**What we need**

A low warehouse robot that drives under a standing rack, lifts it off the floor, carries it to a picking place and turns it there. The operators run mixed fleets around the clock and repair them in their own workshops. We plan 200 robots a year.

**The racks and the site**

- Rack with load: 600 kg, centre of mass up to 1.0 m above the floor and up to 50 mm off the middle.
- Racks are 1,000 x 1,000 mm in plan, with 900 mm clear between the legs both ways. Their underside is 340 mm above the floor.
- Indoor concrete, up to 10 mm out of flat under the robot, with 2 mm lips at joints.
- A printed code on the floor marks the middle of each rack place.
- Charging docks have two contacts 56 mm apart, 64 mm above the floor, and meet the robot's rear.

**Targets**

- Lift the rack's legs at least 20 mm clear of the floor within 4 s.
- Turn a rack through 180 degrees in 5 s. The robot must also be able to turn beneath a lifted rack that keeps its heading.
- Reach 1.5 m/s laden, and stop from top speed within 1.5 m.
- Run 7 hours on a charge in mixed duty, on 48 V.
- Own mass below 220 kg, for the workshop hoists.
- Bear a 1,000 N foot on the front of the roof without harm to the sensors.

**Safety**

- ISO 3691-4, with detection of people to PL d.
- A person who stands or lies in the path must be noticed.

**Upkeep**

- A drive tyre is changed without opening the robot.
- The battery is changed without dismantling the lifting gear.
- The body comes off with hand tools.
- A robot without drive power can be rolled away by hand.

**Design reasoning**

The rack fixes the outside. With 900 mm between legs and 340 mm above the floor, I settle on 794 mm over the hub caps and 319.5 mm high with the lift down. That leaves 53 mm each side and 20.5 mm above. The lift must close that gap and then raise the legs 20 mm, and where the robot leans on an uneven floor a leg's outer corner sinks by up to 20.3 more, so it needs 60.8 mm; the model has 60. For this the grip pad is 13.5 mm thick, in two bonded sheets, and must grow to 14.5: a 1.5 mm pad would leave such a leg only 7.2 mm. To turn beneath a lifted rack, the body's corners must pass inside the legs. These stand 636 mm from the middle, and the corners reach 565 mm.

For loads I add up my pieces to about 188 kg, which the specification carries too, and I size everything for 788 kg with a rack.

**Grip that grows with the rack**

Stopping within 1.5 m from 1.77 m/s asks for a 1.5 m/s² ramp, which takes 1.04 m. The braking force is 788 x 1.5 = 1,180 N. At a friction of 0.42 the two drive tyres must carry 2.8 kN. Sprung drive wheels would have to press that hard all the time, but the empty robot weighs only 1.8 kN, so the springs would lift it off its casters. A rigid frame on six wheels would leave some of them hanging over a 10 mm hollow.

So the chassis stands on three pins. Each side rocker carries a drive wheel and a front caster, and a cross rocker carries the two rear casters. Chassis, turntable and rack weigh 7,275 N. The side pins, 180 mm ahead of the axle, take 350/530 of that, or 4,800 N. With the casters trailing, 143/323 reaches the tyres: 2,130 N, plus about 250 N of their own weight. In the stop the load moves forward and the tyres carry about 2.8 kN, so the ramp asks a friction of about 0.42, or 0.47 if the rack stands 50 mm rearward. Reversing on the same ramp would ask about 0.55, or 0.65 with that offset, so the robot only creeps backwards and brakes more softly.

The price is pitch, because the chassis nods over the side pins. With the rack's mass centre 1.0 m up and 50 mm forward, the rear casters unload at about 1.7 m/s². At 1.2 m up that falls to about 1.4, below the ramp, so I won't rate taller loads. A floor 10 mm out of flat takes about 0.2 off both, so the controller keeps a laden robot to 1.5 m/s and a 1.2 m/s² ramp, which takes 1.5²/(2 x 1.2) = 0.94 m. The worst front caster sees about 230 kg of its 250. A rear one, its wheel then swung inward, would see about 250 in a reverse stop on the full ramp, which leaves it no margin. Reverse stops therefore use 0.75 m/s², which takes about 40 kg off each rear caster.

The rockers swing 3 degrees between urethane buffers. That is 27 mm across the rear casters. The side rockers are 15 mm S235 plate. The cross rocker is 20 mm, because a kerb under one caster twists it. The pins are 25 mm 42CrMo4 steel in bronze bushes.

Each wheel has a 750 W servo and a 16:1 hub reducer: 2.39 x 16 x 0.94 = 36 Nm rated, 108 peak. Accelerating at 0.5 m/s² with rolling drag asks about 25 Nm a wheel, and the stop at most 53. A 2 mm lip under both front casters asks about 980 N, or 44 Nm a wheel for a moment, and a friction of about 0.4.

**Lifting and turning in the height of a shoebox**

The lift raises rack, carriage and turntable, 6.3 kN. A scissor folded to 10 degrees would need 6.3/tan 10° = 36 kN along the floor, and would cover the middle, where the floor camera must look down. Three 20 x 5 ball screws on a 400 mm circle leave the middle free. In a stop with the load forward, the front screw takes 6,265/3 + (770 + 294)/0.3 = 5.6 kN. Welded ribs therefore prop the deck on the far side of each screw, opposite its post. Three 20 mm guide posts take the side loads.

Two belts side by side keep the screws in step. The rack asks about 5.5 Nm at the drive pulley, or 230 N of belt pull. The drive's limit is 240 N for each belt, so one belt alone can hold the rack. A 400 W servo through 12:1 gives 250 rpm at the screws, about 20 mm/s. Arc slots in the carriage let each nut turn by 10 degrees, which sets its height by 0.14 mm and levels the three.

A slewing ring carries the plate, because the rack's 0.9 kNm tipping moment needs a wide bearing; a central gearbox shaft would have to take it in bending. A 20-tooth pinion on the ring's 170 teeth, behind a 40:1 reducer, gives 53 degrees a second and 150 Nm. A 1 m square rack has about 100 kg m², so it is up to speed in 0.6 s and turns 180 degrees in about 4 s. The drive's current limit keeps the reducer to 35 Nm at peak. In an emergency stop the motor's brake puts 51 Nm on it, and it is rated at 55.

The plate is an oval of 620 x 515 mm. In a stop the rack's resultant moves 101 mm, plus the 50 mm offset; that stays inside even the short half-axis of 257 mm. Its lip passes 3 mm above the shell's crown, so it turns at any height.

**Seeing a person who lies on the floor**

A flat lidar in the front slot, 249.5 mm up, maps the way but looks over someone lying down. A low scanner would need a second slot, just where the bumper and the nose have to be closed. I use two PL d radars that look through the plastic nose, and a safety scanner in a rear slot.

Under a rack the fields are muted and the robot creeps at 0.1 m/s. A switching bumper then guards the front: it trips in 4 mm and gives 38 more. On the laden ramp the stop takes 0.1²/(2 x 1.2) = 4.2 mm, and 20 ms of reaction adds 2. From 0.3 m/s it would take 36 mm even on the full ramp. The bumper gives that much, but an upright object meets the slot sill above it after about 11.

The front slot leaves the roof's nose unsupported. A 10 mm brow plate on four props carries it straight down to the shelf's posts, 9 mm clear of the lidar.

**Making two hundred a year**

The frame is laser-cut S235: 8 mm webs with tabs in a 6 mm base, welded. Its tops are then milled in one plane and the pivots reamed in line, since welding moves both. Carriage and load plate are 6061, 15 and 10 mm thick, to save mass. Posts are sawn bar. Pins, rims and bearing housings are turned.

The shell bulges and tucks in 8.5 mm at the foot, so a one-piece vacuum-forming tool would be locked in it. Rotational moulding in a split tool makes it in one piece of 4 mm HDPE; slots and arches are routed afterwards. I buy motors, reducers, screws, slewing ring, casters, battery and sensors.

**Leads, assembly and the workshop**

Nothing electric turns with the plate, so there is no slip ring. Leads to the rockers and the carriage hang in loops, and the cable openings in webs, deck and rear shelf are lined. The harness is laid while the frame is open. The lift is built on the bench, lowered in, and its eight leads are plugged through the deck's windows. Top cover, plate, pad and shell follow.

The shell lifts off over the plate after eight side screws and three plugs. The rim comes off outwards after six screws, past the hub cap, once that side is jacked up. For the battery, brow plate, front shelf and guard come off; the lift stays. The four lifting eyes screw into the frame's posts and carry the whole robot, so the lift by itself has to be slung. A key switch frees the brakes of wheels and turntable from a small reserve pack. It leaves the lift's brake alone, because ball screws would let the rack down.

**Where it stands against the brief**

- Payload of 600 kg: met for the drives, with 25 of 36 Nm a wheel and 6.3 of 10 kN on the lift. The casters' margin is thin and not yet shown: the worst front one sees about 230 kg of its 250, and a rear caster sees about 210 kg in a reverse stop, to be tested. The slewing ring's moment rating is to be confirmed with its maker.
- Fit under the rack, and turning beneath it: met, with 53, 20.5 and 71 mm of room; a floor 10 mm out of flat takes up to 12.4 of the 20.5, and the 14.5 mm pad will take 1 more.
- Leg clearance: met on a flat floor, 60 - 20.5 = 39.5 mm in about 3 s; a leg over a 10 mm rise has 29.5. It is missed by 0.8 mm if the robot leans toward the leg: with the rear casters and one side's wheels 10 mm low, the outer corner of the rear leg on that side, outside the pins, sinks 12.8 + 7 = 19.8 mm, and 20.3 in mid-turn, which leaves 19.2. The 14.5 mm pad, not in the model yet, would leave 20.2; to be tested.
- Half turn: met, about 4 s of the 5 allowed.
- Speed: met, 1.77 m/s, or 1.5 laden.
- Stopping: the ramp takes 1.04 m and leaves 0.26 s for reaction, or 0.37 s with the softer laden one; to be tested.
- Floor: 10 mm out of flat is met, as the rockers follow 27 mm across the rear casters and 17 between front caster and tyre. The 2 mm lip depends on the tyre's grip; to be tested.
- Dock contacts: met, 56 mm apart and 64 up.
- Floor code: the camera looks down from 90 mm up; its focus and field at that height are to be confirmed with its maker.
- Mixed fleets: not shown. The computer has Wi-Fi, but which protocol the fleet manager speaks must be asked of the operators.
- Seven hours on 48 V: 48 x 24 = 1,150 Wh allows 165 W on average; to be tested.
- Mass: about 188 kg by my sum, below 220, met; to be weighed.
- Foot on the roof: I estimate 2.3 mm of bend; to be tested.
- Tyre, battery, body and rolling by hand: met, though the battery needs three pieces removed after the shell.
- ISO 3691-4 and PL d: the radars are rated PL d; the whole chain is to be assessed.
- Person in the path: the radars cover the front, to be tested. Behind, the need is missed: the scanner looks 195 mm up and can miss someone who lies flat. Two more radars must watch the floor there, on a larger safety controller, since this one has a single socket free. Their seats beside the rear panel, the controller's room on the rear shelf and the way of the leads have to be worked out before release; the model doesn't have them. Until then the robot may reverse only where people are kept out.

Two weak spots remain in safety. Nothing watches the flanks, so racks must be lifted, turned and set down where people are kept out. Radars there would trip on the turning rack's own legs, so each picking place gets a light curtain that holds lift and turntable still while someone reaches in. Its signal reaches the safety controller over the computer's Wi-Fi, in a safety protocol, and if it fails they stop too. Closed areas and curtains are the site's to provide, so this point stays open until the operators agree. And an upright object meets the stiff slot sill about 11 mm after the bumper trips, so a standing person depends on the radars. Under a rack these are muted, so the robot creeps at 0.1 m/s, which stops it in 4.2 + 2 = 6.2 mm even on the laden ramp, but takes three times as long as 0.3 m/s would.

design.py (build123d, millimetres) builds the pieces and their assembly, and ends with product, the parts list, where each made piece names the folder of its shop programs. Its other words: bodies: what moves as one, the first standing still; joins: how the copies of a body hold; joints: a tree, each at 0 in the pose drawn; stops: copies that meet at the end of a range; couples: gears, screws, belts and cables; rolls: how it runs on the floor; cables: drawn only; order: each copy with the way it comes from, and how far; show: about six seconds of the product at work; along: threaded on before the wire is fixed; carries: the load of its use; yearly: how many are made in a year; spec: the ratings, loads, sizes and flows of such a product; drives: what moves each axis; tools: tool points with their payload. Part 1 of 4:

FILE: design.py
"""Under-rack warehouse robot: two drive wheels on rockers, a three-screw lift and a turntable, for racks of 600 kg."""

import functools
import itertools
import math
import re

from build123d import *

# The front (light strip) faces -y; the origin lies on the floor between the wheels.


def sin(angle):
    return math.sin(math.radians(angle))


def cos(angle):
    return math.cos(math.radians(angle))


def tan(angle):
    return math.tan(math.radians(angle))


def ring(radius, count, start=0, about=(0, 0)):
    """Points evenly spaced on a circle."""
    return [(about[0] + radius * cos(start + 360 * k / count), about[1] + radius * sin(start + 360 * k / count)) for k in range(count)]


def four(x, y, about=(0, 0)):
    """The corners of a rectangle, from its half sizes."""
    return [(about[0] + sx * x, about[1] + sy * y) for sx in (1, -1) for sy in (-1, 1)]


def pair(x, y=0):
    return [(x, y), (-x, y)]


def around(centres, points):
    return [(x + u, y + v) for x, y in centres for u, v in points]


SIDES = (1, -1)  # left, right
CLEAR = {3: 3.4, 4: 4.5, 5: 5.5, 6: 6.6, 8: 9}  # clearance holes
PITCH = {3: 0.5, 4: 0.7, 5: 0.8, 6: 1, 8: 1.25}
SUNK = 2.24  # countersink, in screw diameters
LEAD_IN = 0.5
SLIP = 0.3  # play of a cut hole round a tab or pilot
THIN, THICK = 3, 8  # steel sheet and plate

# Shell: a flank of tangent arcs (radius, turn) runs round four corner centres, from the foot over the rim into the gutter.
CORNER_X, CORNER_Y = 255, 365
SHELL_Z, FOOT_R, FOOT_LEAN, FOOT_ROUND = 40, 111, 15, 6
WALL = 4
FLANK = [(250, 15), (600, 9), (200, 19), (42, 72), (60, -10)]
DOME = [(0, 0), (0.25, 0.18), (0.5, 0.52), (0.75, 0.84), (1, 1)]  # run and rise from the gutter to the crown
CROWN_X, CROWN_Y, CROWN_R, CROWN_Z = 244, 335, 225, 296
SCOOP_X, SCOOP_Z, SCOOP_TILT, SCOOP_HALF, SCOOP_ROUND = 362, 218, 45, 283, 12
ARCH_X, ARCH_R, ARCH_FLARE, ARCH_ROUND, ARCH_OPEN = 390, 110, 20, 14, 94
FRONT_SLOT = (227, 257, 360)  # sill, lintel, and the y at which it ends on the flanks
REAR_SLOT = (170, 210, 372)
SLOT_ROUND = 4  # the cutter's corner
PLATE_GAP = 3  # round the load plate, so that the shell lifts off over it
MOUTH_R, FLANGE_X, FLANGE_LONG = 104, 338, 90  # the open underside and its four screw flanges, far enough back to leave the nose free
RAIL_SIZE, RAIL_Y, RAIL_SCREWS, RAIL_LOCKS = (15, 196), 245, (-32, 32), (-18, 18)  # four rails under the flanges, screwed to the frame from the side
RIVET_NUT_D, RIVET_NUT_LONG, RIVET_SLEEVE_D, RIVET_SLEEVE = 7, 12, 5.8, 6  # M5 rivet nut as set: its thread starts above the sleeve's plain bore
NOTCH_HALF, NOTCH_Z, NOTCH_ROUND = 200, 140, 15  # recess for the rear panel
FLANK_STOP_Y, FLANK_STOP_TILT = -310, 6  # a third stop button, ahead on the right flank
STUB_X, STUB_Y, STUB_Z, STUB_D, STUB_LONG, STUB_BOSS_D = 182, 469, 268, 21, 32, 27
STUB_M, STUB_THREAD = 6, 12  # the antenna's bulkhead thread
STUB_DROP = 45  # each boss runs down into the rear wall, so that the mould lifts off it
BADGE_Y, BADGE_UP, BADGE_SIZE = -145, 40, (157, 60, 5)
BADGE_BOSSES, BADGE_BOSS_D, BADGE_HOLE, BADGE_PILOT, BADGE_WASHER = pair(55), 5.5, 6, 1.7, 0.8  # for ST2.2 screws
TAPPING_PILOT, LENS_PILOT = 2.3, 9  # for ST2.9 screws: diameter, and depth in the lenses

# Light strip
LENS_R, LENS_DEEP, LENS_HIGH, LENS_ROUND, LENS_TAIL = 88, 25, 15, 4, 15
LED_T, LED_W = 3, 8
LENS_RIBS, FLUTE_R, FLUTE_DEEP = 30, 3, 0.5
LENS_MID = LENS_R - LENS_DEEP / 2
BAR_HALF = CORNER_X - LENS_TAIL
BAR_SCREWS = (-200, 0, 200)
LENS_SCREWS = [(LENS_MID * cos(a), LENS_MID * sin(a)) for a in (15, 75)]

# Load plate: an oval that clears the crown, so it turns at any height
PLATE_X, PLATE_Y, PLATE_Z, PAD_T, PLATE_EDGE, PAD_MARGIN = 257.5, 310, 295, 13.5, 6, 1
PLATE_T, PLATE_BOSS_R, PLATE_SPIGOT = 10, 250, 2
BACKING_T, PAD_PINS, PAD_PIN_D, PAD_PIN_LONG = 1, ring(230, 4, 45), 6, 8  # the pad's steel backing lifts off the plate's screws; pins take its shear
PAD_MAGNETS, MAGNET_D, MAGNET_T, MAGNET_SEAT_D = ring(230, 6), 12, 3, 12.1  # and magnets hold it down
PLATE_TOP = PLATE_Z + PLATE_T
TOP_Z = PLATE_TOP + BACKING_T + PAD_T
TOP_COVER, TOP_COVER_HOLE_R, TOP_COVER_T = (257, 335), 238, 2  # closes the shell's opening under the plate, and carries its roof
COVER_POSTS, COVER_POST_D, COVER_THREAD = four(55, 255) + four(232, 115), 12, 12
KEY_HOLE = 10  # in the cover, over the deck's screws

# Wheels: z runs outward from the rocker's inner face
AXLE_Z, TYRE_D, TYRE_W, TYRE_ROUND = 90, 180, 54, 4
RIM_D, RIM_BORE = 164, 112
RIM_INSIDE, RIM_WEB = 150, 12
RIM_BACK, RIM_FACE = 36, 93
RIM_SCREWS, HEAD_BORE, HEAD_SINK = ring(65, 6), 10, 5.5
CAP_D, CAP_BOSS_D, CAP_Z, CAP_STEP, CAP_HIGH = 110, 88, 91, 6, 16
CAP_PILOT_D, CAP_PILOT = 50, 3
CAP_ROUND, CAP_BLEND = 2.5, 1.5
CAP_SCREWS, CAP_JACKS = ring(35, 3, 60), ring(35, 3)
CARRIER_SCREWS = ring(54, 8, 22.5)
WHEEL_RATIO = 16

# Servo motors, catalogue sizes
BIG = dict(side=80, pilot=70, screws=ring(45, 4, 45), m=6, shaft=19, stub=35, flange=10, stator=110, brake=35, encoder=25, clamp=(5, 16, 15.5, 22.5))
SMALL = dict(side=60, pilot=50, screws=ring(35, 4, 45), m=5, shaft=14, stub=30, flange=8, stator=85, brake=30, encoder=20, clamp=(4, 12, 11.5, 11))
CLAMP_TURN = 17  # a reducer's input clamp is (screw, length, offset, height); so turned, its key hole passes between the bolts
SOCKET_D, SOCKET_H = 12, 8
ANGLED_PLUG_D, ANGLED_PLUG_OUT, ANGLED_PLUG_LONG = 22, 15, 45  # M23, on the wheel motors: it lies along the motor, clear of the lift's collars

# Frame
BASE_Z, BASE_T, BASE_R = 26, 6, 105
FLOOR = BASE_Z + BASE_T
BOX, DECK_Z, MOTOR_GAP = 270, 144, 55  # half size of the box of webs, its top, and half the gap for a wheel motor
DECK_TOP, WEB_MID, WEB_HIGH = DECK_Z + THICK, BOX - THICK / 2, DECK_Z - FLOOR
TAB_W, TAB_DEEP, SIDE_TABS, CROSS_TABS = 30, 4.5, (100, 220), (-200, 0, 200)
WEB_WINDOW, WEB_WINDOWS = (130, 60, 15), pair(125, 50)
SIDE_WINDOW, SIDE_WINDOW_AT = (85, 60, 15), (165, 56)
POST, RIB_X = 20, 30
POST_MID = BOX - THICK - POST / 2
POST_THREAD = 16
SCREW_RIB, SCREW_RIB_HORN = (129, 66), 20  # reaches under each ball screw and props the deck on its far side
WHEEL_BAY_X, WHEEL_BAY_Y = 278, 100
CAMERA_HOLE_D, CAMERA_SCREWS = 110, four(20, 20)
BUMPER_T, BUMPER_W, BUMPER_TAIL = SHELL_Z - FLOOR, 14, 20
BUMPER_MID = BASE_R - BUMPER_W / 2
BUMPER_SCREWS = [(BUMPER_MID * cos(a), BUMPER_MID * sin(a)) for a in (10, 80)]
RAILS = four(CORNER_X + BASE_R - RAIL_SIZE[0] / 2, RAIL_Y)
SHELL_SCREWS = around(RAILS, [(0, y) for y in RAIL_SCREWS])
SHELL_LUG_W, SHELL_LUGS = 52, four(CORNER_X + BASE_R - RAIL_SIZE[0] - THICK / 2, RAIL_Y)
SHELL_LUG_SCREWS = [(x, BUMPER_T / 2) for x in RAIL_LOCKS]

# Suspension
ROCKER_T, CROSS_ROCKER_T = 15, 20  # the cross rocker is thicker, because a kerb twists it
ROCK = 3
# The side pivots put a third of the laden weight on the tyres, so that the 1.5 m/s2 stop asks a friction of 0.4 (it would be up to 0.55 in reverse, where the robot only creeps and stops at 0.75).
PIVOT_Y, PIVOT_Z, PIN_D, PIN_PLAY = 180, 85, 25, 0.08  # a d8 pin, because the bushes close as they are pressed in
TUBE_D, TUBE_LONG, BUSH_D, BUSH_PRESS, BUSH_FLANGE, END_PLAY = 42, 48, 32, 0.05, 3, 0.5
FORK = TUBE_LONG / 2 + BUSH_FLANGE + END_PLAY + THICK / 2  # from a rocker's middle to the middle of each lug
ROCKER_X = WEB_MID + FORK
LUG_FOOT, LUG_HEAD, LUG_ABOVE = 80, 56, 32
KEEPER_SIZE, KEEPER_BITE, KEEPER_SCREWS = (50, 23), 4, pair(15, 21)
PIN_END = 9  # beyond the outer lug
CASTER_X, FRONT_CASTER_Y, CASTER_Y, CASTER_HIGH, CASTER_WHEEL, CASTER_TRAIL = 255, 345, 350, 100, 65, 22
CASTER_SCREWS, CASTER_PAD, CASTER_PAD_T, CASTER_HOLES = four(26, 37), (110, 96), 12, (130, 140)  # the holes in the base: front, rear
CASTERS = [(s * CASTER_X, y) for s in SIDES for y in (-FRONT_CASTER_Y, CASTER_Y)]
PAD_TOP = CASTER_HIGH + CASTER_PAD_T
RIB_HIGH, RIB_LONG = 60, CASTER_Y - FORK - THICK / 2 - BOX
LUG_RIB, LUG_RIB_XS = (2 * FORK - THICK, 16), (20, 20, RIB_X)  # across each fork, under the rocker
BUFFER_D, BUFFER_HIGH, NEAR_BUFFER, TAIL_Y = 20, 15, 105, 115
TAIL_BUFFERS = pair(ROCKER_X, TAIL_Y)  # each side rocker's tail swings between one on the base and one under the deck
BUFFERS = TAIL_BUFFERS + pair(NEAR_BUFFER, CASTER_Y)
BELLY_Z = FLOOR + BUFFER_HIGH + round((NEAR_BUFFER + BUFFER_D / 2) * tan(ROCK), 1)
TAIL_PLAY = BUFFER_HIGH + round((PIVOT_Y + TAIL_Y + BUFFER_D / 2) * tan(ROCK), 1)
ROCKER_AXLE, AXLE_BOSS_D = (PIVOT_Y, AXLE_Z - PIVOT_Z), 130
ROCKER_WINDOW, ROCKER_WINDOW_AT = (62, 38), (69, 11)

# Nose: the frame ends in a steel guard round the front casters, 51 behind the face of a switching bumper that fills the rim under the shell's free lip.
# The bumper trips in 4 mm and gives 38 more; a stop from the creep speed of 0.1 m/s takes 6, and an upright object meets the slot's sill after 11.
NOSE_R, NOSE_T, NOSE_HIGH, NOSE_TAIL, NOSE_TABS = 67, 4, 45, 10, (-120, 120)
EDGE_R, EDGE_HIGH, EDGE_ROUND, EDGE_END = MOUTH_R - 2, BASE_T + NOSE_HIGH, 8, FRONT_CASTER_Y + 1
BATTERY_GUARD, BATTERY_GUARD_Z, BATTERY_GUARD_ROWS = (398, 110), 135, (-40, 40)  # above the nose guard; it comes off for the battery
# The nose is closed below the light strip, so two safety radars look through the shell's wall for a person who stands or lies ahead.
RADAR_SIZE, RADAR_Z, RADAR_SCREWS, RADAR_THREAD = (80, 30, 80), 175, (-20, 20), 12

# Lift
STROKE, OVERRUN, LIFT_R, SCREW_D, SCREW_LEAD, JOURNAL_D = 60, 2, 200, 20, 5, 15
BALL_SCREWS, GUIDES = ring(LIFT_R, 3, 270), ring(LIFT_R, 3, 90)
EYE_POSTS = four(230, POST_MID)  # their screws are the lifting eyes
RIB_POSTS = [(0, -POST_MID)] + pair(POST_MID, LIFT_R / 2)
PIVOT_POSTS = pair(RIB_X, POST_MID) + pair(POST_MID, 55 - PIVOT_Y)  # they tie the three pivots to the deck
DECK_POSTS = EYE_POSTS + RIB_POSTS + pair(POST_MID, -MOTOR_GAP - POST / 2) + PIVOT_POSTS
BEARING_D, BEARING_W, BEARING_PROUD = 35, 11, 0.3  # the pair stands proud of its housing, so that the cover clamps it
HOUSING_D, HOUSING_FLANGE_D, HOUSING_FLANGE, HOUSING_FLOOR, HOUSING_MOUTH = 52, 76, 8, 6, 30
HOUSING_SCREWS, COVER_SCREWS, COVER_SCREW_THREAD = ring(32, 4, 45), ring(21.5, 4), 8
BEARING_TOP = DECK_Z + 3
SPACER_D, SPACER_LONG, THREAD_UNDER = 21, 9, 4  # the lock nut stands clear of the housing, and its thread runs on under the spacer
BELT_Z, BELT_W, BELT_T, PULLEY_TEETH, PULLEY_R, PULLEY_HALF, PULLEY_FLANGE = 172, 15, 1.7, 30, 23.3, 18, 1.3
BELT_ZS = [BELT_Z + s * (PULLEY_HALF - PULLEY_FLANGE / 2) / 2 for s in (-1, 1)]
LIFT_DRIVE_AT, LIFT_RATIO = (-75, 211), 12
IDLER_D, IDLER_Y, IDLER_AXLE_D, IDLER_THROW, IDLER_HIGH = 40, 140, 25, 4, 45
IDLERS = [(LIFT_DRIVE_AT[0] + s * (PULLEY_R + BELT_T + IDLER_D / 2 + 1), IDLER_Y) for s in SIDES]
IDLER_BOLTS = around(IDLERS, [(0, IDLER_THROW)])
CARRIAGE_Z, CARRIAGE_T, CARRIAGE_R, CARRIAGE_HOLE_R = 232, 15, 233, 110
CARRIAGE_TOP = CARRIAGE_Z + CARRIAGE_T
NUT_D, NUT_LONG, NUT_FLANGE, NUT_CIRCLE, NUT_SIZE = 36, 42, 10, 23.5, (58, 44)  # SFU2005
NUTS_AT = [Location(spot, 120 * k) for k, spot in enumerate(BALL_SCREWS)]  # screw, key and pulley are turned with their nut
NUT_SPACER_D, NUT_SPACER_T, PULLEY_WELL_D, PULLEY_WELL = 60, 8, 38, 10  # the lowered nut dips into its pulley, so that 6 of thread stay above it at the top stop
NUT_SWING = 10  # slots in the carriage let each nut turn so far either way, to level it: 0.14, where a tooth of the belt is 0.17
NUT_SCREW_ANGLES, NUT_WASHER = (45, 135, 225, 315), 1.6
NUT_SCREWS, SCREW_PASSAGE, LOCK_NUT = [(NUT_CIRCLE * cos(a), NUT_CIRCLE * sin(a)) for a in NUT_SCREW_ANGLES], 24, 8.6
GUIDE_D, GUIDE_SEAT, COLLAR_D, COLLAR_W = 20, 8, 40, 16
BALL_BUSH_D, BALL_BUSH_LONG, BALL_BUSH_SCREWS, BALL_BUSH_FLOAT = 32, 80, ring(21.5, 4, 45), 1  # the bushes line up on the posts before they are screwed down
BALL_BUSH_Z = CARRIAGE_Z - COLLAR_W - BALL_BUSH_LONG
GUIDE_Z = BALL_BUSH_Z - STROKE - OVERRUN - COLLAR_W
GUIDE_LONG = CARRIAGE_Z + GUIDE_SEAT - GUIDE_Z
DECK_WINDOW, DECK_WINDOWS = (100, 80, 20), four(170, 205)
DECK_CABLE_HOLES, DECK_CABLE_D = [(88, -238), (88, 238)], 40
DECK_LIGHTENING, DECK_LIGHTENINGS, DECK_EAR = (130, 90, 30), pair(135), 32
EDGING_T, EDGING_LIP = 1.5, 4
PILLARS, PILLAR_HIGH = [(120, -247), (150, -262), (0, 255)], 65  # each grips a lead that swings with the carriage
LIMIT_Y, LIMIT_W, LIMIT_FLANGE = 162, 34, 32  # the bracket's face toward the rear guide post
LIMIT_ZS = [GUIDE_Z + COLLAR_W / 2 + lift for lift in (0, STROKE)]
LIMIT_SCREWS = pair(9, LIMIT_Y - 22)
SENSOR_D, SENSOR_LONG, SENSOR_GAP, LIMIT_HOLE = 8, 65, 1, 8.5
SKIRT_T, SKIRT_BELOW, SKIRT_HIGH, SKIRT_SEAM = 1.5, 5, 66, 2
SKIRT_SCREWS, SKIRT_THREAD = 6, 10

# Turntable
MODULE, RING_TEETH, PINION_TEETH, BACKLASH, TURN_RATIO = 2, 170, 20, 0.15, 40
PINION_ANGLE = 300
PINION_AT = ring(MODULE * (RING_TEETH + PINION_TEETH) / 2, 1, PINION_ANGLE)[0]
RACE_D, INNER_SCREWS, OUTER_SCREWS = 290, ring(131, 12, 15), ring(156, 12, 15)
RING_DOWELS, DOWEL_D, DOWEL_PRESS, DOWEL_PILOT, DOWEL_SEAT, DOWEL_VENT = pair(131), 8, 0.02, 7.8, 10.5, 5  # each dowel is shut in between the carriage and the ring
FIXED_DOWEL, SLIDING_DOWEL = RING_DOWELS  # one is pressed in and places the ring; the other only clocks it, in a slot that points at the first
DOWEL_DEEP, DOWEL_SLIDE = 10, 1
PINION_HUB_D, PINION_HUB, PINION_W = 32, 14, 22
REDUCER_D, REDUCER_LONG, REDUCER_PILOT, REDUCER_SCREWS = 72, 75, 40, ring(30, 4, 45)
REDUCER_DROP, REDUCER_NECK = 44, 46  # the motor's axis below the output face, and its flange from the output axis
SHAFT_D, SHOULDER_D, SHAFT_SHOULDER, SHAFT_WASHER = 20, 25, 10, 2
KEYS = {JOURNAL_D: (5, 18, 2), SHAFT_D: (6, 32, 2.5)}  # DIN 6885 by shaft: width, length, and height above the shaft
SHAFT_HUB = PINION_HUB + PINION_W
HOME_AT, HOME_POCKET = ring(181, 1, 60)[0], (12, 3)  # the sensor's lead hangs over bare deck, away from the lift's drive pulley

# Shelves, scanners and rear panel
SHELF_R, SHELF_EDGE, SHELF_NARROW, SHELF_ROW = 99, 273, (330, 349), 317
POST_X, INNER_POST_Y, OUTER_POST_Y = 190, 285, (401, 452)
SHELF_POSTS = [pair(POST_X, INNER_POST_Y) + pair(POST_X, y) for y in OUTER_POST_Y]  # front, rear
SHELF_THREAD = 14
SHELF_CABLE_HOLES, SHELF_CABLE_D = [(185, SHELF_ROW), (15, SHELF_ROW)], 36
SHELF_BAY = (356, 70, 15)  # in the front shelf, over the battery's terminals
SCANNER_Y, SCANNER_W, SCANNER_DROP = 398, 60, 38
# The flat front lidar maps the way and finds the racks' legs. Its window lies in the middle of the gap between light strip and lintel, and it hangs on three screws whose nuts set height and tilt.
LIDAR_Y, LIDAR_W, LIDAR_BODY, LIDAR_BEAM, LIDAR_WINDOW, LIDAR_HIGH = 385, 60, 29, 36, 10, 45
LIDAR_DROP = LIDAR_BEAM - (LENS_HIGH + FRONT_SLOT[1] - FRONT_SLOT[0]) / 2
LIDAR_PLATE, LIDAR_SCREWS, LEVEL_SCREWS, LEVEL_NUT = (106, 56), four(22, 18), [(45, 20), (45, -20), (-45, 0)], 3.2
# The brow plate carries the front roof along its gutter, and the top cover's tip on a rubber stop; it stands on props right over the shelf's posts.
BROW_R, BROW_EDGE, BROW_T, BROW_ARM = 60, 340, 10, 36
PROP_D, PROP_BORE, COVER_STOP_Y, COVER_STOP = 14, 7, 322, (20, 12)
LEANS = list(itertools.accumulate([turn for _, turn in FLANK], initial=-FOOT_LEAN))
GUTTER_Z = SHELL_Z + sum(math.copysign(radius, turn) * (sin(lean + turn) - sin(lean)) for (radius, turn), lean in zip(FLANK, LEANS))
BROW_TOP = round(GUTTER_Z - WALL, 1)
PROP_LONG = BROW_TOP - BROW_T - FRONT_SLOT[0]
GUARD_Y, GUARD_HIGH, GUARD_BEND, GUARD_ROOF = 366, 50, 4, 90  # the wall's rear face, the roof's underside, the inner radius, the roof's depth
GUARD_FEET, GUARD_FOOT = pair(185), (36, 19)
GUARD_SCREWS = [(x + u, GUARD_Y - 18) for x, _ in GUARD_FEET for u in (10, -10)]
CRADLE_HALF, CRADLE_LONG, CRADLE_TIP = 33, 50, 59
CRADLE_SCREWS, SCANNER_SCREWS = four(51, 15), pair(18)
PANEL_Y, PANEL_SIZE, PANEL_T, PANEL_Z = OUTER_POST_Y[1] + POST / 2, (400, 122), 5, 103
PANEL_SCREWS = four(POST_X, 35)
BUTTON_HOLE, STOP_BUTTONS, ISOLATOR_AT, RESET_AT, RELEASE_AT, SERVICE_AT = 22.3, pair(150), (45, 0), (-45, 0), (-95, 0), (95, 0)
CHARGE_V, CHARGE_BLOCK, CHARGE_WINDOW = -39, (130, 30, 20), (90, 22)
CONTACTS, CONTACT_HOLE, CHARGE_SCREWS = pair(28), 8.5, pair(56)
CONTACT_D, CONTACT_HEAD, CONTACT_SHANK, CONTACT_PLAIN = 26, 8, 36, 16
CONTACT_NUT, TERMINAL_T, TERMINAL_END = 6.8, 1, (22, 0, 3.5)
BOARD_AT, BOARD_SIZE, BOARD_SCREWS, BOARD_HOLE, BOARD_STANDOFF = (100, SHELF_ROW), (120, 80, 1.6), four(55, 35), 3.2, 10
CAN_SOCKETS = [(38, y) for y in (-30, 30)]  # four pins wide, with room for a driver on the corner screws
BOARD_SOCKETS = dict(zip(("24", "light", "sounder", "charge", "low", "high", "home", "in", "out"), [(20 * k - 40, -30) for k in range(4)] + [(20 * k - 20, 30) for k in range(3)] + CAN_SOCKETS))

# Electric units: body, screw size, feet, and sockets on top
FOOT_T = 3
BATTERY = dict(size=(320, 136, 165), m=5, feet=four(170, 40), sockets={"+": (-130, 43), "-": (130, 43), "data": (90, 43), "charge": (55, 43)})
DRIVE = dict(size=(100, 75, 32), m=4, feet=four(56, 28), sockets={"dc": (-35, 20), "motor": (-35, -20), "encoder": (0, -20), "safe": (0, 20), "aux": (0, 0), "in": (35, 20), "out": (35, -20)})
CONVERTER = dict(size=(100, 70, 30), m=4, feet=pair(56), sockets={"+": (35, 15), "-": (35, -15), 1: (-35, -20), 2: (-35, 0), 3: (-35, 20), 4: (-10, 20)})
FUSE = dict(size=(70, 30, 24), m=4, feet=pair(41), sockets={"in": (-25, 0), "out": (25, 0)})
BUS = dict(size=(120, 56, 22), m=4, feet=pair(66), sockets={k + 1: (24 * (k // 2) - 48, 28 * (k % 2) - 14) for k in range(9)})
CHOPPER = dict(size=(110, 50, 28), m=4, feet=pair(61), sockets={"precharge": (-42, -12), "dc": (-42, 12)})
BACKUP = dict(size=(100, 44, 50), m=4, feet=pair(56), sockets={"24": (-36, 0), "left": (-12, 0), "right": (12, 0), "switch": (36, 0), "turn": (-24, 12)})
CONTACTOR = dict(size=(50, 46, 52), m=4, feet=pair(31), sockets={"in": (-15, -10), "out": (15, -10), "tap": (-15, 10), "coil": (15, 10)})
COMPUTER = dict(size=(130, 84, 36), m=3, feet=four(71, 30), sockets={"24": (-50, -25), "can": (-25, -25), "camera": (0, -25), "front": (25, -25), "rear": (50, -25), "left": (50, 25), "safety": (0, 25), "right": (-50, 25)})
SAFETY_LEADS = ("k1", "k2", "left", "right", "24", "axes", "spare", "edge", "rear", "flank", "left radar", "right radar", "computer", "reset", "a", "b")
SAFETY = dict(size=(90, 84, 40), m=3, feet=pair(51), sockets={name: (20 * (k % 4) - 30, 20 * (k // 4) - 30) for k, name in enumerate(SAFETY_LEADS)})
SOUNDER = dict(size=(44, 44, 24), m=3, feet=pair(28), sockets={"24": (0, -10)})
BATTERY_AT = Location((0, -341, FLOOR))
DRIVES_AT = [Location((175, -180, FLOOR)), Location((-175, -180, FLOOR), 180), Location((-182, 185, FLOOR), 180), Location((60, -165, FLOOR), 270)]  # left, right, lift, turn
CONVERTER_AT = Location((-60, -175, FLOOR), 90)
FUSES_AT = [BATTERY_AT * Pos(-50, 43, BATTERY["size"][2]), Location((-305, 210, FLOOR), 90)]  # main and control: both lie open once the shell is off
BUS_AT = Location((70, 125, FLOOR), 90)
CHOPPER_AT = Location((-85, 45, FLOOR), 90)
BACKUP_AT = Location((305, 208, FLOOR), 90)
CONTACTORS_AT = [Location((150, 210, FLOOR), 180), Location((150, 145, FLOOR), 180), Location((225, 175, FLOOR), 270)]  # main, main, charge
COMPUTER_AT = Location((-85, SHELF_ROW, REAR_SLOT[0]))
SAFETY_AT = Location((265, SHELF_ROW, REAR_SLOT[0]))
SOUNDER_AT = Location((-265, SHELF_ROW, REAR_SLOT[0]))
ON_BASE = [(DRIVE, at) for at in DRIVES_AT] + [(CONVERTER, CONVERTER_AT), (BUS, BUS_AT), (CHOPPER, CHOPPER_AT), (BACKUP, BACKUP_AT), (FUSE, FUSES_AT[1])] + [(CONTACTOR, at) for at in CONTACTORS_AT]
ON_SHELF = [(COMPUTER, COMPUTER_AT), (SAFETY, SAFETY_AT), (SOUNDER, SOUNDER_AT)]


def spots(place, points):
    """Where points of a placed part lie in plan."""
    return [tuple((place * Pos(*p)).position)[:2] for p in points]


BATTERY_FEET = spots(BATTERY_AT, BATTERY["feet"])
LID_FEET = spots(BATTERY_AT.inverse() * FUSES_AT[0], FUSE["feet"])
BASE_FEET, SHELF_FEET = ([p for unit, at in units for p in spots(at, unit["feet"])] for units in (ON_BASE, ON_SHELF))
BASE_POSTS = [(x, -y) for x, y in SHELF_POSTS[0]] + SHELF_POSTS[1]
BUMPERS_AT = [Location((s * CORNER_X, CORNER_Y, FLOOR), 90 * k) for k, s in enumerate(SIDES)]
BASE_BUMPER_SCREWS = [p for at in BUMPERS_AT for p in spots(at, BUMPER_SCREWS)]
CARRIAGE_NUT_SCREWS = [p for at in NUTS_AT for p in spots(at, NUT_SCREWS)]
RIBS_AT = [Location(spot, turn) * Pos(POST / 2, 0) for spot, turn in zip(RIB_POSTS, (90, 180, 0))]
LENSES_AT = [Location((CORNER_X, CORNER_Y)), Location((-CORNER_X, CORNER_Y), 90)]  # on the front shelf
SHELF_LENS_SCREWS = [(x, CORNER_Y + LENS_MID) for x in BAR_SCREWS] + [p for at in LENSES_AT for p in spots(at, LENS_SCREWS)]
SHELF_CRADLE_SCREWS = around([(0, SCANNER_Y)], CRADLE_SCREWS)
SHELF_LEVEL_SCREWS = around([(0, LIDAR_Y)], LEVEL_SCREWS)
SCOOP = Plane((SCOOP_X, 0, SCOOP_Z), x_dir=(0, 1, 0), z_dir=(cos(SCOOP_TILT), 0, sin(SCOOP_TILT)))
BADGE_AT = SCOOP.location * Pos(BADGE_Y, BADGE_UP)
BELLY = Vector(-CORNER_X - FOOT_R - FLANK[0][0] * (1 - cos(FOOT_LEAN)), FLANK_STOP_Y, SHELL_Z + FLANK[0][0] * sin(FOOT_LEAN))  # where the right flank stands upright
FLANK_STOP = Pos(BELLY) * Pos(FLANK[1][0], 0) * Rot(0, FLANK_STOP_TILT - 90, 0) * Pos(0, 0, FLANK[1][0])


# Features that many pieces share

UP = (Align.CENTER, Align.CENTER, Align.MIN)
DOWN = (Align.CENTER, Align.CENTER, Align.MAX)


def half_section(*points):
    """The sketch of a turned part, from (diameter, z) points."""
    with BuildSketch(Plane.XZ, mode=Mode.PRIVATE) as section:
        with BuildLine():
            Polyline([(d / 2, z) for d, z in points], close=True)
        make_face()
    return section.sketch


def rounds(points, d, z0, z1, mode=Mode.ADD):
    with Locations([(x, y, z0) for x, y in points]):
        Cylinder(d / 2, z1 - z0, align=UP, mode=mode)


def holes(points, d):
    with Locations(points):
        Hole(d / 2)


def countersunk(points, m, z, facing=1):
    with Locations([Plane((x, y, z), z_dir=(0, 0, facing)) for x, y in points]):
        CounterSinkHole(CLEAR[m] / 2, SUNK * m / 2, counter_sink_angle=90)


def blind_thread(face, m, depth):
    """A tapped hole into a face, with the tap drill three pitches deeper."""
    with Locations(face):
        Cylinder(m / 2, depth, align=DOWN, mode=Mode.SUBTRACT)
        Cylinder(round(m - PITCH[m], 1) / 2, depth + 3 * PITCH[m], align=DOWN, mode=Mode.SUBTRACT)


def keyway(bore, z0, z1):
    """DIN 6885 keyway in a hub."""
    wide, _, proud = KEYS[bore]
    with Locations((0, 0, z0)):
        Box(bore / 2 + proud + SLIP, wide, z1 - z0, align=(Align.MIN, Align.CENTER, Align.MIN), mode=Mode.SUBTRACT)


def key_seat(shaft, z):
    """DIN 6885 pocket in a shaft."""
    wide, _, proud = KEYS[shaft]
    extrude(Plane.YZ.offset(shaft / 2 + proud - wide) * Pos(0, z) * key_outline(shaft), wide, mode=Mode.SUBTRACT)


def key_outline(shaft):
    wide, long, _ = KEYS[shaft]
    with BuildSketch(mode=Mode.PRIVATE) as outline:
        SlotOverall(long, wide, rotation=90)
    return outline.sketch


def gear_outline(teeth, first):
    """Involute teeth of 20 degrees, the first one at the given angle."""
    pitch = MODULE * teeth / 2
    base, tip, root = pitch * cos(20), pitch + MODULE, pitch - 1.25 * MODULE

    def half_width(r):
        pressure = math.acos(base / max(r, base))
        return math.degrees((math.pi * MODULE / 2 - BACKLASH) / (2 * pitch) + tan(20) - math.radians(20) - math.tan(pressure) + pressure)

    start = max(base, root + 0.38 * MODULE)
    foot = half_width(start) + math.degrees(0.3 * MODULE / root)
    radii = (start, (start + tip) / 2, tip)
    point = lambda r, angle: Vector(r * cos(angle), r * sin(angle))
    with BuildLine(mode=Mode.PRIVATE) as tooth:
        for s in SIDES:
            flank = ThreePointArc([point(r, s * half_width(r)) for r in radii])
            TangentArc(flank @ 0, point(root, s * foot), tangent=-(flank % 0))
        Line(point(tip, -half_width(tip)), point(tip, half_width(tip)))
        Line(point(root, foot), point(root, 360 / teeth - foot))
    return Face(Wire([edge.rotate(Axis.Z, first + 360 * k / teeth) for k in range(teeth) for edge in tooth.edges()]))


# Shell and what shows on it


def creases(part, wanted):
    """The sharp edges whose middle passes the test."""
    found = []
    for edge in part.edges().filter_by(lambda e: wanted(e @ 0.5)):
        sides = [f for f in part.faces() if any(edge.is_same(e) for e in f.edges())]
        if len(sides) == 2 and sides[0].normal_at(edge @ 0.5).get_angle(sides[1].normal_at(edge @ 0.5)) > 15:
            found.append(edge)
    return found


@functools.cache
def skin(inset):
    """The robot's outer body, or with inset = WALL the room inside it."""
    below = SHELL_Z - 30
    with BuildLine() as flank:
        foot = Vector(CORNER_X + FOOT_R - inset * cos(FOOT_LEAN), SHELL_Z + inset * sin(FOOT_LEAN))
        run_out = (foot.X - (foot.Y - below) * tan(FOOT_LEAN), below)
        arc = Line(run_out, foot)
        for radius, turn in FLANK:
            arc = JernArc(arc @ 1, arc % 1, radius - math.copysign(inset, turn), turn)
        gutter = arc @ 1
        Polyline(gutter, (gutter.X, below), run_out)
    gutter_r = gutter.X - CORNER_X
    section = Pos(0, CORNER_Y) * (Plane.XZ * Face(flank.wire()))
    corner_axis = Axis((CORNER_X, CORNER_Y, 0), (0, 0, 1))
    corner = Solid.revolve(section, 90, corner_axis)

    with BuildPart() as side:
        extrude(section, 2 * CORNER_Y, dir=(0, -1, 0))
        with BuildSketch(Plane(SCOOP.origin, x_dir=(0, 1, 0), z_dir=-SCOOP.y_dir)) as scoop:
            half = SCOOP_HALF + inset * tan(25)
            Polygon((-half, -inset), (half, -inset), (half + 50, 60 - inset), (-half - 50, 60 - inset), align=None)
            fillet(scoop.vertices().group_by(Axis.Y)[0], 10 + inset)
        extrude(amount=130, both=True, mode=Mode.SUBTRACT)
        fillet(creases(side.part, lambda p: p.Z > 200 and p.X > gutter.X + 2 and abs(p.Y) < CORNER_Y - 10), SCOOP_ROUND - inset)
        with BuildPart(mode=Mode.PRIVATE) as arch:
            for depth in (0, 50):
                with BuildSketch(Plane.YZ.offset(ARCH_X - inset - depth)):
                    with Locations((0, AXLE_Z - 150)):
                        SlotCenterToCenter(300, 2 * (ARCH_R + depth * tan(ARCH_FLARE) - inset * tan(45 - ARCH_FLARE / 2)), rotation=90)
            loft(ruled=True)
            fillet(arch.faces().sort_by(Axis.X)[-1].edges(), ARCH_ROUND - inset)
        add(arch.part)
        split(bisect_by=Plane.XY.offset(below + 5))
        fillet(creases(side.part, lambda p: SHELL_Z - 15 < p.Z < 214 and abs(p.Y) < 140 and p.X > 340), 7 + inset)

    with BuildPart() as body:
        end = extrude(section.rotate(corner_axis, 90), 2 * CORNER_X, dir=(-1, 0, 0), mode=Mode.PRIVATE)
        add([side.part, side.part.mirror(Plane.YZ), end, end.mirror(Plane.XZ)])
        add([corner, corner.mirror(Plane.YZ), corner.mirror(Plane.XZ), corner.rotate(Axis.Z, 180)])
        with BuildSketch(Plane.XY.offset(below)):
            RectangleRounded(2 * gutter.X, 2 * (CORNER_Y + gutter_r), gutter_r)
        extrude(amount=gutter.Y - below)
        for run, rise in DOME:
            lean = 20 * sin(180 * run)
            with BuildSketch(Plane.XY.offset(gutter.Y + inset * (1 - cos(lean)) + rise * (CROWN_Z - inset - gutter.Y))):
                half_x, half_y, radius = (a + (b - a) * run - inset * sin(lean) for a, b in ((gutter.X, CROWN_X), (CORNER_Y + gutter_r, CROWN_Y), (gutter_r, CROWN_R)))
                RectangleRounded(2 * half_x, 2 * half_y, radius)
        loft()
        split(bisect_by=Plane.XY.offset(SHELL_Z + inset))
        fillet(body.edges().group_by(Axis.Z)[0], FOOT_ROUND - inset / 2)  # powder gathers in the corner
        with BuildSketch(Plane.XZ.offset(inset - STUB_Y)) as seats:
            with Locations(pair(STUB_X, STUB_Z - STUB_DROP / 2)):
                SlotCenterToCenter(STUB_DROP, STUB_BOSS_D - 2 * inset, rotation=90)
        extrude(amount=STUB_Y - inset - CORNER_Y - gutter_r - 12)
        fillet(creases(body.part, lambda p: CORNER_Y + gutter_r < p.Y < STUB_Y - inset - 1 and math.dist((abs(p.X), p.Z), (STUB_X, STUB_Z)) < STUB_BOSS_D / 2 + 1), 2 + inset)
        if inset:  # and round the antennas' seats
            with BuildPart(mode=Mode.PRIVATE) as corners:
                slab = extrude(seats.sketch, inset)
                add(slab.fillet(inset / 2, slab.edges().group_by(Axis.Y)[-1]), mode=Mode.SUBTRACT)
                split(bisect_by=Plane.XY.offset(STUB_Z - STUB_DROP / 2))
            add(corners.part, mode=Mode.SUBTRACT)
    return body.part


def shell_mouth():
    """The open underside, seen from above."""
    with BuildSketch(mode=Mode.PRIVATE) as mouth:
        RectangleRounded(2 * (CORNER_X + MOUTH_R), 2 * (CORNER_Y + MOUTH_R), MOUTH_R)
        with Locations(four(FLANGE_X + 20, RAIL_Y)):
            Rectangle(40, FLANGE_LONG, mode=Mode.SUBTRACT)
        fillet(mouth.vertices().filter_by(lambda v: abs(v.Y) < CORNER_Y - 1), 8)
    return mouth.sketch


def shell_opening():
    with BuildSketch(mode=Mode.PRIVATE) as opening:
        Ellipse(PLATE_X + PLATE_GAP, PLATE_Y + PLATE_GAP)
    return opening.sketch


def make_shell():
    with BuildPart() as shell:
        add(skin(0))
        add(skin(WALL), mode=Mode.SUBTRACT)
        extrude(Pos(0, 0, SHELL_Z) * shell_mouth(), 2 * WALL, mode=Mode.SUBTRACT)
        extrude(Pos(0, 0, CROWN_Z) * shell_opening(), 3 * WALL, both=True, mode=Mode.SUBTRACT)
        rounds(SHELL_SCREWS, RIVET_NUT_D, SHELL_Z, SHELL_Z + 2 * WALL, Mode.SUBTRACT)
        with BuildSketch(Plane.YZ):
            for way, (sill, lintel, end) in ((-1, FRONT_SLOT), (1, REAR_SLOT)):
                with Locations((way * (end + 100), (sill + lintel) / 2)):
                    RectangleRounded(200, lintel - sill, SLOT_ROUND)
            with Locations((0, AXLE_Z - 100)):
                SlotCenterToCenter(200, 2 * ARCH_OPEN, rotation=90)
        extrude(amount=ARCH_X + 5, both=True, mode=Mode.SUBTRACT)
        with BuildSketch(Plane.XZ.offset(-CORNER_Y - MOUTH_R + 5)):
            RectangleRounded(2 * NOTCH_HALF, 2 * NOTCH_Z, NOTCH_ROUND)
        extrude(amount=-30, mode=Mode.SUBTRACT)
        with BuildSketch(Plane.XZ.offset(-STUB_Y)):
            with Locations(pair(STUB_X, STUB_Z)):
                Circle(CLEAR[STUB_M] / 2)
        extrude(amount=WALL, mode=Mode.SUBTRACT)
        with BuildSketch(Plane(BADGE_AT)):
            with Locations(BADGE_BOSSES):
                Circle(BADGE_HOLE / 2)
        with BuildSketch(Plane(FLANK_STOP)):
            Circle(BUTTON_HOLE / 2)
        extrude(amount=2 * WALL, both=True, mode=Mode.SUBTRACT)
    return shell.part


def make_badge():
    with BuildPart() as badge:
        Box(*BADGE_SIZE, align=UP)
        fillet(badge.edges().filter_by(Axis.Z), 2)
        chamfer(badge.edges().group_by(Axis.Z)[-1], 1)
        rounds(BADGE_BOSSES, BADGE_BOSS_D, 0.5 - WALL, 0)
        rounds(BADGE_BOSSES, BADGE_PILOT, -WALL, 3, Mode.SUBTRACT)
    return badge.part


def make_antenna():
    with BuildPart() as antenna:
        Cone(STUB_BOSS_D / 2, STUB_D / 2, STUB_LONG, align=UP)
        fillet(antenna.edges().filter_by(GeomType.CIRCLE).sort_by(Axis.Z)[-1], 7)
        rounds([(0, 0)], STUB_M, -STUB_THREAD, 0)
    return antenna.part


def make_rivet_nut():
    with BuildPart() as nut:
        revolve(half_section((RIVET_SLEEVE_D, 0), (RIVET_NUT_D, 0), (RIVET_NUT_D, RIVET_NUT_LONG), (5, RIVET_NUT_LONG), (5, RIVET_SLEEVE), (RIVET_SLEEVE_D, RIVET_SLEEVE)))
    return nut.part


def make_shell_rail():
    with BuildPart() as rail:
        Box(*RAIL_SIZE, BUMPER_T, align=UP)
        countersunk([(0, y) for y in RAIL_SCREWS], 5, 0, facing=-1)
        with Locations([Plane.YZ.location * Pos(y, BUMPER_T / 2) for y in RAIL_LOCKS]):
            Hole(CLEAR[4] / 2)
    return rail.part


def make_bumper_rim():
    with BuildPart() as rim:
        with BuildSketch(Plane.XZ) as section:
            with Locations((BUMPER_MID, BUMPER_T / 2)):
                Rectangle(BUMPER_W, BUMPER_T)
        revolve(axis=Axis.Z, revolution_arc=90)
        extrude(section.sketch, BUMPER_TAIL, dir=(0, -1, 0))
        extrude(section.sketch.rotate(Axis.Z, 90), BUMPER_TAIL, dir=(-1, 0, 0))
        countersunk(BUMPER_SCREWS, 4, BUMPER_T)
    return rim.part


def front_half(radius, centre_y, end_y):
    """Seen from above: what lies ahead of end_y, within two corners of that radius."""
    with BuildSketch(mode=Mode.PRIVATE) as half:
        RectangleRounded(2 * (CORNER_X + radius), 2 * (centre_y + radius), radius)
        split(bisect_by=Plane.XZ.offset(end_y))
    return half.sketch


def make_safety_edge():
    """A hollow profile; its rounded top leads the shell's lip down over it."""
    with BuildPart() as edge:
        extrude(front_half(EDGE_R, CORNER_Y, EDGE_END), EDGE_HIGH)
        fillet(edge.edges().group_by(Axis.Z)[-1].filter_by(lambda e: e.center().Y < -EDGE_END - 1), EDGE_ROUND)
        extrude(front_half(NOSE_R + NOSE_T, FRONT_CASTER_Y, 0), EDGE_HIGH, mode=Mode.SUBTRACT)
    return edge.part


RADAR_SOCKET = (0, RADAR_SIZE[1] / 2 + SOCKET_H, 15)
RADAR_SEATS = [Plane((s * RADAR_SIZE[0] / 2, 0, z), z_dir=(s, 0, 0)) for s in SIDES for z in RADAR_SCREWS]


def make_radar():
    """Looks toward -y, and is screwed on by either side."""
    with BuildPart() as radar:
        Box(*RADAR_SIZE)
        fillet(radar.edges().filter_by(Axis.Y), 6)
        chamfer(radar.faces().sort_by(Axis.Y)[0].edges(), 2)
        with Locations(Plane(RADAR_SOCKET, z_dir=(0, 1, 0))):
            Cylinder(SOCKET_D / 2, SOCKET_H, align=DOWN)
        with Locations(RADAR_SEATS):
            Cylinder(5 / 2, RADAR_THREAD, align=DOWN, mode=Mode.SUBTRACT)
    return radar.part


def make_light_bar():
    with BuildPart() as bar:
        with BuildSketch(Plane.YZ):
            RectangleRounded(LENS_DEEP, LENS_HIGH, LENS_ROUND, align=(Align.CENTER, Align.MIN))
        extrude(amount=BAR_HALF - SLIP, both=True)
        rounds([(x, 0) for x in BAR_SCREWS], TAPPING_PILOT, 0, LENS_PILOT, Mode.SUBTRACT)
    return bar.part


def lens_flute():
    """Runs up the face of a corner lens and over its top."""
    out = FLUTE_R - FLUTE_DEEP
    with BuildPart(mode=Mode.PRIVATE) as flute:
        with BuildLine(Plane.XZ):
            FilletPolyline((LENS_R + out, 0), (LENS_R + out, LENS_HIGH + out), (LENS_R - LENS_DEEP, LENS_HIGH + out), radius=LENS_ROUND + out)
        with BuildSketch():
            with Locations((LENS_R + out, 0)):
                Circle(FLUTE_R)
        sweep()
    return flute.part


def make_corner_lens():
    with BuildPart() as lens:
        with BuildSketch(Plane.XZ) as section:
            with Locations((LENS_MID, LENS_HIGH / 2)):
                RectangleRounded(LENS_DEEP, LENS_HIGH, LENS_ROUND)
        revolve(axis=Axis.Z, revolution_arc=90)
        extrude(section.sketch, LENS_TAIL, dir=(0, -1, 0))
        extrude(section.sketch.rotate(Axis.Z, 90), LENS_TAIL, dir=(-1, 0, 0))
        with PolarLocations(0, LENS_RIBS, 45 / LENS_RIBS, 90):
            add(lens_flute(), mode=Mode.SUBTRACT)
        pitch = math.pi / 2 * LENS_R / LENS_RIBS
        for along in ((k + 0.5) * pitch for k in range(int(LENS_TAIL / pitch))):
            with Locations(Pos(0, -along), Pos(-along, 0) * Rot(0, 0, 90)):
                add(lens_flute(), mode=Mode.SUBTRACT)
        rounds(LENS_SCREWS, TAPPING_PILOT, 0, LENS_PILOT, Mode.SUBTRACT)
    return lens.part


def make_led_strip():
    """Lies against the back of the three lenses."""
    with BuildPart() as strip:
        with BuildSketch(Plane.XY.offset((LENS_HIGH - LED_W) / 2)):
            for radius, mode in ((LENS_R - LENS_DEEP, Mode.ADD), (LENS_R - LENS_DEEP - LED_T, Mode.SUBTRACT)):
                RectangleRounded(2 * (CORNER_X + radius), 2 * (CORNER_Y + radius), radius, mode=mode)
            split(bisect_by=Plane.XZ.offset(LENS_TAIL - CORNER_Y), keep=Keep.BOTTOM)
        extrude(amount=LED_W)
    return strip.part


# Frame: plates lie in x and y, with y up as they stand


def tabs(places):
    with Locations([(x, 0) for x in places]):
        Rectangle(TAB_W, TAB_DEEP, align=(Align.CENTER, Align.MAX))

def make_base_plate():
    with BuildPart() as base:
        with BuildSketch() as outline:
            RectangleRounded(2 * (CORNER_X + BASE_R), 2 * (CORNER_Y + BASE_R), BASE_R)
            split(bisect_by=Plane.XZ.offset(FRONT_CASTER_Y), keep=Keep.BOTTOM)
            fillet(outline.vertices().group_by(Axis.Y)[0], 3)
            add(front_half(NOSE_R + NOSE_T, FRONT_CASTER_Y, 0))
            with Locations(pair(WHEEL_BAY_X + 100)):
                RectangleRounded(200, 2 * WHEEL_BAY_Y, 10, mode=Mode.SUBTRACT)
            with Locations([p for y in SIDE_TABS for p in four(WEB_MID, y)] + pair(ROCKER_X + FORK, -PIVOT_Y) + SHELL_LUGS):
                Rectangle(THICK + SLIP, TAB_W + SLIP, mode=Mode.SUBTRACT)
            with Locations([(x, s * WEB_MID) for x in CROSS_TABS for s in SIDES] + [(0, CASTER_Y + s * FORK) for s in SIDES]):
                Rectangle(TAB_W + SLIP, THICK + SLIP, mode=Mode.SUBTRACT)
            with Locations([at * Pos(SCREW_RIB[0] / 2, 0) for at in RIBS_AT]):
                Rectangle(TAB_W + SLIP, THICK + SLIP, mode=Mode.SUBTRACT)
            with Locations([(x, -FRONT_CASTER_Y - NOSE_R - NOSE_T / 2) for x in NOSE_TABS]):
                Rectangle(TAB_W + SLIP, NOSE_T + SLIP, mode=Mode.SUBTRACT)
        extrude(amount=BASE_T)
        for k, d in enumerate(CASTER_HOLES):
            holes(CASTERS[k::2], d)
        holes([(0, 0)], CAMERA_HOLE_D)
        countersunk(BASE_POSTS, 6, 0, facing=-1)
        holes(BUFFERS, 6)
        holes(BATTERY_FEET, BATTERY["m"])
        holes(BASE_FEET + BASE_BUMPER_SCREWS, 4)
    return base.part


def side_web_outline():
    with BuildSketch(mode=Mode.PRIVATE) as outline:
        with Locations((MOTOR_GAP, 0)):
            Rectangle(BOX - MOTOR_GAP, WEB_HIGH, align=Align.MIN)
        tabs(SIDE_TABS)
    return outline.sketch


def make_side_web():
    """Behind the wheel, with a window for the leads."""
    with BuildPart() as web:
        with BuildSketch():
            add(side_web_outline())
            with Locations(SIDE_WINDOW_AT):
                RectangleRounded(*SIDE_WINDOW, mode=Mode.SUBTRACT)
        extrude(amount=THICK / 2, both=True)
    return web.part


def make_pivot_web():
    """Ahead of the wheel: the inner side of a rocker's fork."""
    with BuildPart() as web:
        extrude(side_web_outline(), THICK / 2, both=True)
        holes([(PIVOT_Y, PIVOT_Z - FLOOR)], PIN_D)
    return web.part


def make_cross_web():
    with BuildPart() as web:
        with BuildSketch():
            Rectangle(2 * (BOX - THICK), WEB_HIGH, align=(Align.CENTER, Align.MIN))
            tabs(CROSS_TABS)
            with Locations(WEB_WINDOWS):
                RectangleRounded(*WEB_WINDOW, mode=Mode.SUBTRACT)
        extrude(amount=THICK / 2, both=True)
    return web.part


def make_pivot_lug():
    foot = FLOOR - PIVOT_Z
    with BuildPart() as lug:
        with BuildSketch() as outline:
            Polygon((-LUG_FOOT / 2, foot), (LUG_FOOT / 2, foot), (LUG_HEAD / 2, LUG_ABOVE), (-LUG_HEAD / 2, LUG_ABOVE), align=None)
            fillet(outline.vertices().group_by(Axis.Y)[-1], 8)
            with Locations((0, foot)):
                tabs([0])
        extrude(amount=THICK / 2, both=True)
        holes([(0, 0)], PIN_D)
        holes(KEEPER_SCREWS, 6)
    return lug.part


def make_pivot_rib():
    with BuildPart() as rib:
        with BuildSketch():
            Polygon((0, 0), (RIB_LONG, 0), (RIB_LONG, RIB_HIGH), (THICK, WEB_HIGH), (0, WEB_HIGH), align=None)
        extrude(amount=THICK / 2, both=True)
    return rib.part


def make_lug_rib():
    with BuildPart() as rib:
        with BuildSketch():
            Rectangle(LUG_RIB[0] - SLIP, LUG_RIB[1], align=(Align.CENTER, Align.MIN))
        extrude(amount=THICK / 2, both=True)
    return rib.part


def make_screw_rib():
    long, high = SCREW_RIB
    horn = long - SCREW_RIB_HORN
    with BuildPart() as rib:
        with BuildSketch() as outline:
            Polygon((0, 0), (long, 0), (long, WEB_HIGH), (horn, WEB_HIGH), (horn, high), (0, high), align=None)
            fillet(outline.vertices().sort_by_distance((horn, high, 0))[0], 10)
            tabs([long / 2])
        extrude(amount=THICK / 2, both=True)
    return rib.part


def make_shell_lug():
    with BuildPart() as lug:
        with BuildSketch():
            Rectangle(SHELL_LUG_W, BUMPER_T, align=(Align.CENTER, Align.MIN))
            tabs([0])
        extrude(amount=THICK / 2, both=True)
        holes(SHELL_LUG_SCREWS, 4)
    return lug.part


def nose_outline(half):
    """The guard seen from the front, or its flat."""
    with BuildSketch(mode=Mode.PRIVATE) as outline:
        Rectangle(2 * half, NOSE_HIGH, align=(Align.CENTER, Align.MIN))
        tabs(NOSE_TABS)
    return outline.sketch


def make_nose_guard():
    with BuildPart() as guard:
        with BuildSketch():
            add(front_half(NOSE_R + NOSE_T, FRONT_CASTER_Y, FRONT_CASTER_Y - NOSE_TAIL))
            add(front_half(NOSE_R, FRONT_CASTER_Y, 0), mode=Mode.SUBTRACT)
        extrude(amount=NOSE_HIGH + 1, both=True)
        extrude(Plane.XZ * nose_outline(CORNER_X + BASE_R), CORNER_Y + BASE_R, both=True, mode=Mode.INTERSECT)
    return guard.part


BATTERY_GUARD_SCREWS = [p for y in BATTERY_GUARD_ROWS for p in pair(POST_X, y)]


def make_battery_guard():
    with BuildPart() as guard:
        with BuildSketch():
            RectangleRounded(*BATTERY_GUARD, 4)
        extrude(amount=THIN)
        holes(BATTERY_GUARD_SCREWS, CLEAR[5])
    return guard.part


def make_deck_post():
    with BuildPart() as post:
        Box(POST, POST, WEB_HIGH, align=UP)
        blind_thread(Plane.XY.offset(WEB_HIGH), 8, POST_THREAD)
    return post.part


# Suspension


def make_side_rocker():
    """x is the robot's y and y its height, both from the pivot."""
    nose, heel, knee, tail = -FRONT_CASTER_Y - 45, -FRONT_CASTER_Y + 50, -PIVOT_Y - 30, TAIL_Y + 15
    low, high = FLOOR + TAIL_PLAY, DECK_Z - TAIL_PLAY
    corners = [(nose, PAD_TOP), (heel, PAD_TOP), (knee, BELLY_Z), (0, BELLY_Z), (0, low), (tail, low), (tail, high), (0, high), (0, 132), (heel, PAD_TOP + 42), (nose, PAD_TOP + 18)]
    with BuildPart() as rocker:
        with BuildSketch() as outline:
            Polygon([(y + PIVOT_Y, z - PIVOT_Z) for y, z in corners], align=None)
            with Locations(ROCKER_AXLE):
                Circle(AXLE_BOSS_D / 2)
            fillet(outline.vertices().filter_by(lambda v: v.X > nose + PIVOT_Y + 1 and abs(v.Y - PAD_TOP + PIVOT_Z) > 0.1), 6)
            with Locations(ROCKER_WINDOW_AT):
                SlotOverall(*ROCKER_WINDOW, mode=Mode.SUBTRACT)
        extrude(amount=ROCKER_T / 2, both=True)
        holes([(0, 0)], TUBE_D + SLIP)
        holes([ROCKER_AXLE], BIG["pilot"])
        holes(around([ROCKER_AXLE], BIG["screws"]), BIG["m"])
        holes(around([ROCKER_AXLE], CARRIER_SCREWS), CLEAR[8])
        chamfer(rocker.edges().filter_by(GeomType.CIRCLE).filter_by(lambda e: abs(2 * e.radius - BIG["pilot"]) < 0.01).sort_by(Axis.Z)[-1], LEAD_IN)
    return rocker.part


def make_cross_rocker():
    tip, heel = CASTER_X + 45, CASTER_X - CASTER_PAD[0] / 2 - 5
    half = [(0, BELLY_Z), (NEAR_BUFFER + 25, BELLY_Z), (heel, PAD_TOP), (tip, PAD_TOP), (tip, PAD_TOP + 18), (heel, PAD_TOP + 34), (0, 120)]
    with BuildPart() as rocker:
        with BuildSketch():
            Polygon([(x, z - PIVOT_Z) for x, z in half], align=None)
            mirror(about=Plane.YZ)
        extrude(amount=CROSS_ROCKER_T / 2, both=True)
        holes([(0, 0)], TUBE_D + SLIP)
    return rocker.part


def make_pivot_tube():
    with BuildPart() as tube:
        Cylinder(TUBE_D / 2, TUBE_LONG)
        Hole(BUSH_D / 2)
        chamfer(tube.edges().filter_by(GeomType.CIRCLE), LEAD_IN)
    return tube.part


def make_caster_pad():
    with BuildPart() as pad:
        with BuildSketch():
            RectangleRounded(*CASTER_PAD, 8)
        extrude(amount=CASTER_PAD_T)
        holes(CASTER_SCREWS, 8)
    return pad.part


PIN_FROM, PIN_SLOT, END_CHAMFER = -FORK - THICK / 2, FORK + THICK / 2, 1


def make_pivot_pin():
    with BuildPart() as pin:
        rounds([(0, 0)], PIN_D - PIN_PLAY, PIN_FROM, PIN_SLOT + PIN_END)
        chamfer(pin.edges().filter_by(GeomType.CIRCLE), END_CHAMFER)
        with Locations((0, PIN_D / 2 - KEEPER_BITE, PIN_SLOT - SLIP / 2)):
            Box(PIN_D, PIN_D, THIN + SLIP, align=(Align.CENTER, Align.MIN, Align.MIN), mode=Mode.SUBTRACT)
    return pin.part


def make_keeper():
    with BuildPart() as keeper:
        with BuildSketch():
            with Locations((0, PIN_D / 2 - KEEPER_BITE + SLIP)):
                RectangleRounded(*KEEPER_SIZE, 3, align=(Align.CENTER, Align.MIN))
        extrude(amount=THIN)
        holes(KEEPER_SCREWS, CLEAR[6])
    return keeper.part


def make_pivot_bush():
    outside = BUSH_D + BUSH_PRESS
    with BuildPart() as bush:
        revolve(half_section((PIN_D, -17), (BUSH_D - 1, -17), (outside, -16), (outside, 0), (39, 0), (39, BUSH_FLANGE), (PIN_D, BUSH_FLANGE)))
    return bush.part


def make_buffer():
    with BuildPart() as buffer:
        Cylinder(BUFFER_D / 2, BUFFER_HIGH, align=UP)
        rounds([(0, 0)], 6, -6, 0)
    return buffer.part


def make_caster_plate():
    with BuildPart() as plate:
        with BuildSketch():
            RectangleRounded(72, 94, 8)
        extrude(amount=-4)
        rounds([(0, 0)], 66, -10, -4)
        rounds([(0, 0)], 16, -22, -10)
        holes(CASTER_SCREWS, CLEAR[8])
    return plate.part


CASTER_AXLE = (0, CASTER_TRAIL, CASTER_WHEEL / 2 - CASTER_HIGH)


def make_caster_fork():
    with BuildPart() as fork:
        rounds([(0, 0)], 66, -24, -10.2)
        with BuildSketch(Plane.YZ):
            Polygon((-24, -24), (CASTER_TRAIL - 13, CASTER_AXLE[2]), (CASTER_TRAIL + 13, CASTER_AXLE[2]), (30, -24), align=None)
            with Locations(CASTER_AXLE[1:]):
                Circle(13)
                Circle(6.1, mode=Mode.SUBTRACT)
        extrude(amount=6, both=True)
        rounds([(0, 0)], 16.2, -22.2, 0, Mode.SUBTRACT)
    return fork.part


def make_caster_wheels():
    with BuildPart() as wheels:
        revolve(half_section((0, 0), (12, 0), (12, 6.5), (CASTER_WHEEL - 4, 6.5), (CASTER_WHEEL, 8.5), (CASTER_WHEEL, 27), (CASTER_WHEEL - 4, 29), (46, 29), (44, 26), (0, 26)))
        mirror(about=Plane.XY)
    return wheels.part


# Servo motors: the flange face is z = 0, the shaft points to +z, the sockets to -x, or to -z on the wheel motors


def motor_outline(size, relieved):
    with BuildSketch(mode=Mode.PRIVATE) as outline:
        RectangleRounded(size["side"], size["side"], 5)
        if relieved:
            with Locations(size["screws"]):
                Circle(size["m"] + 3.5, mode=Mode.SUBTRACT)
            Circle(size["side"] * 0.6, mode=Mode.INTERSECT)
    return outline.sketch
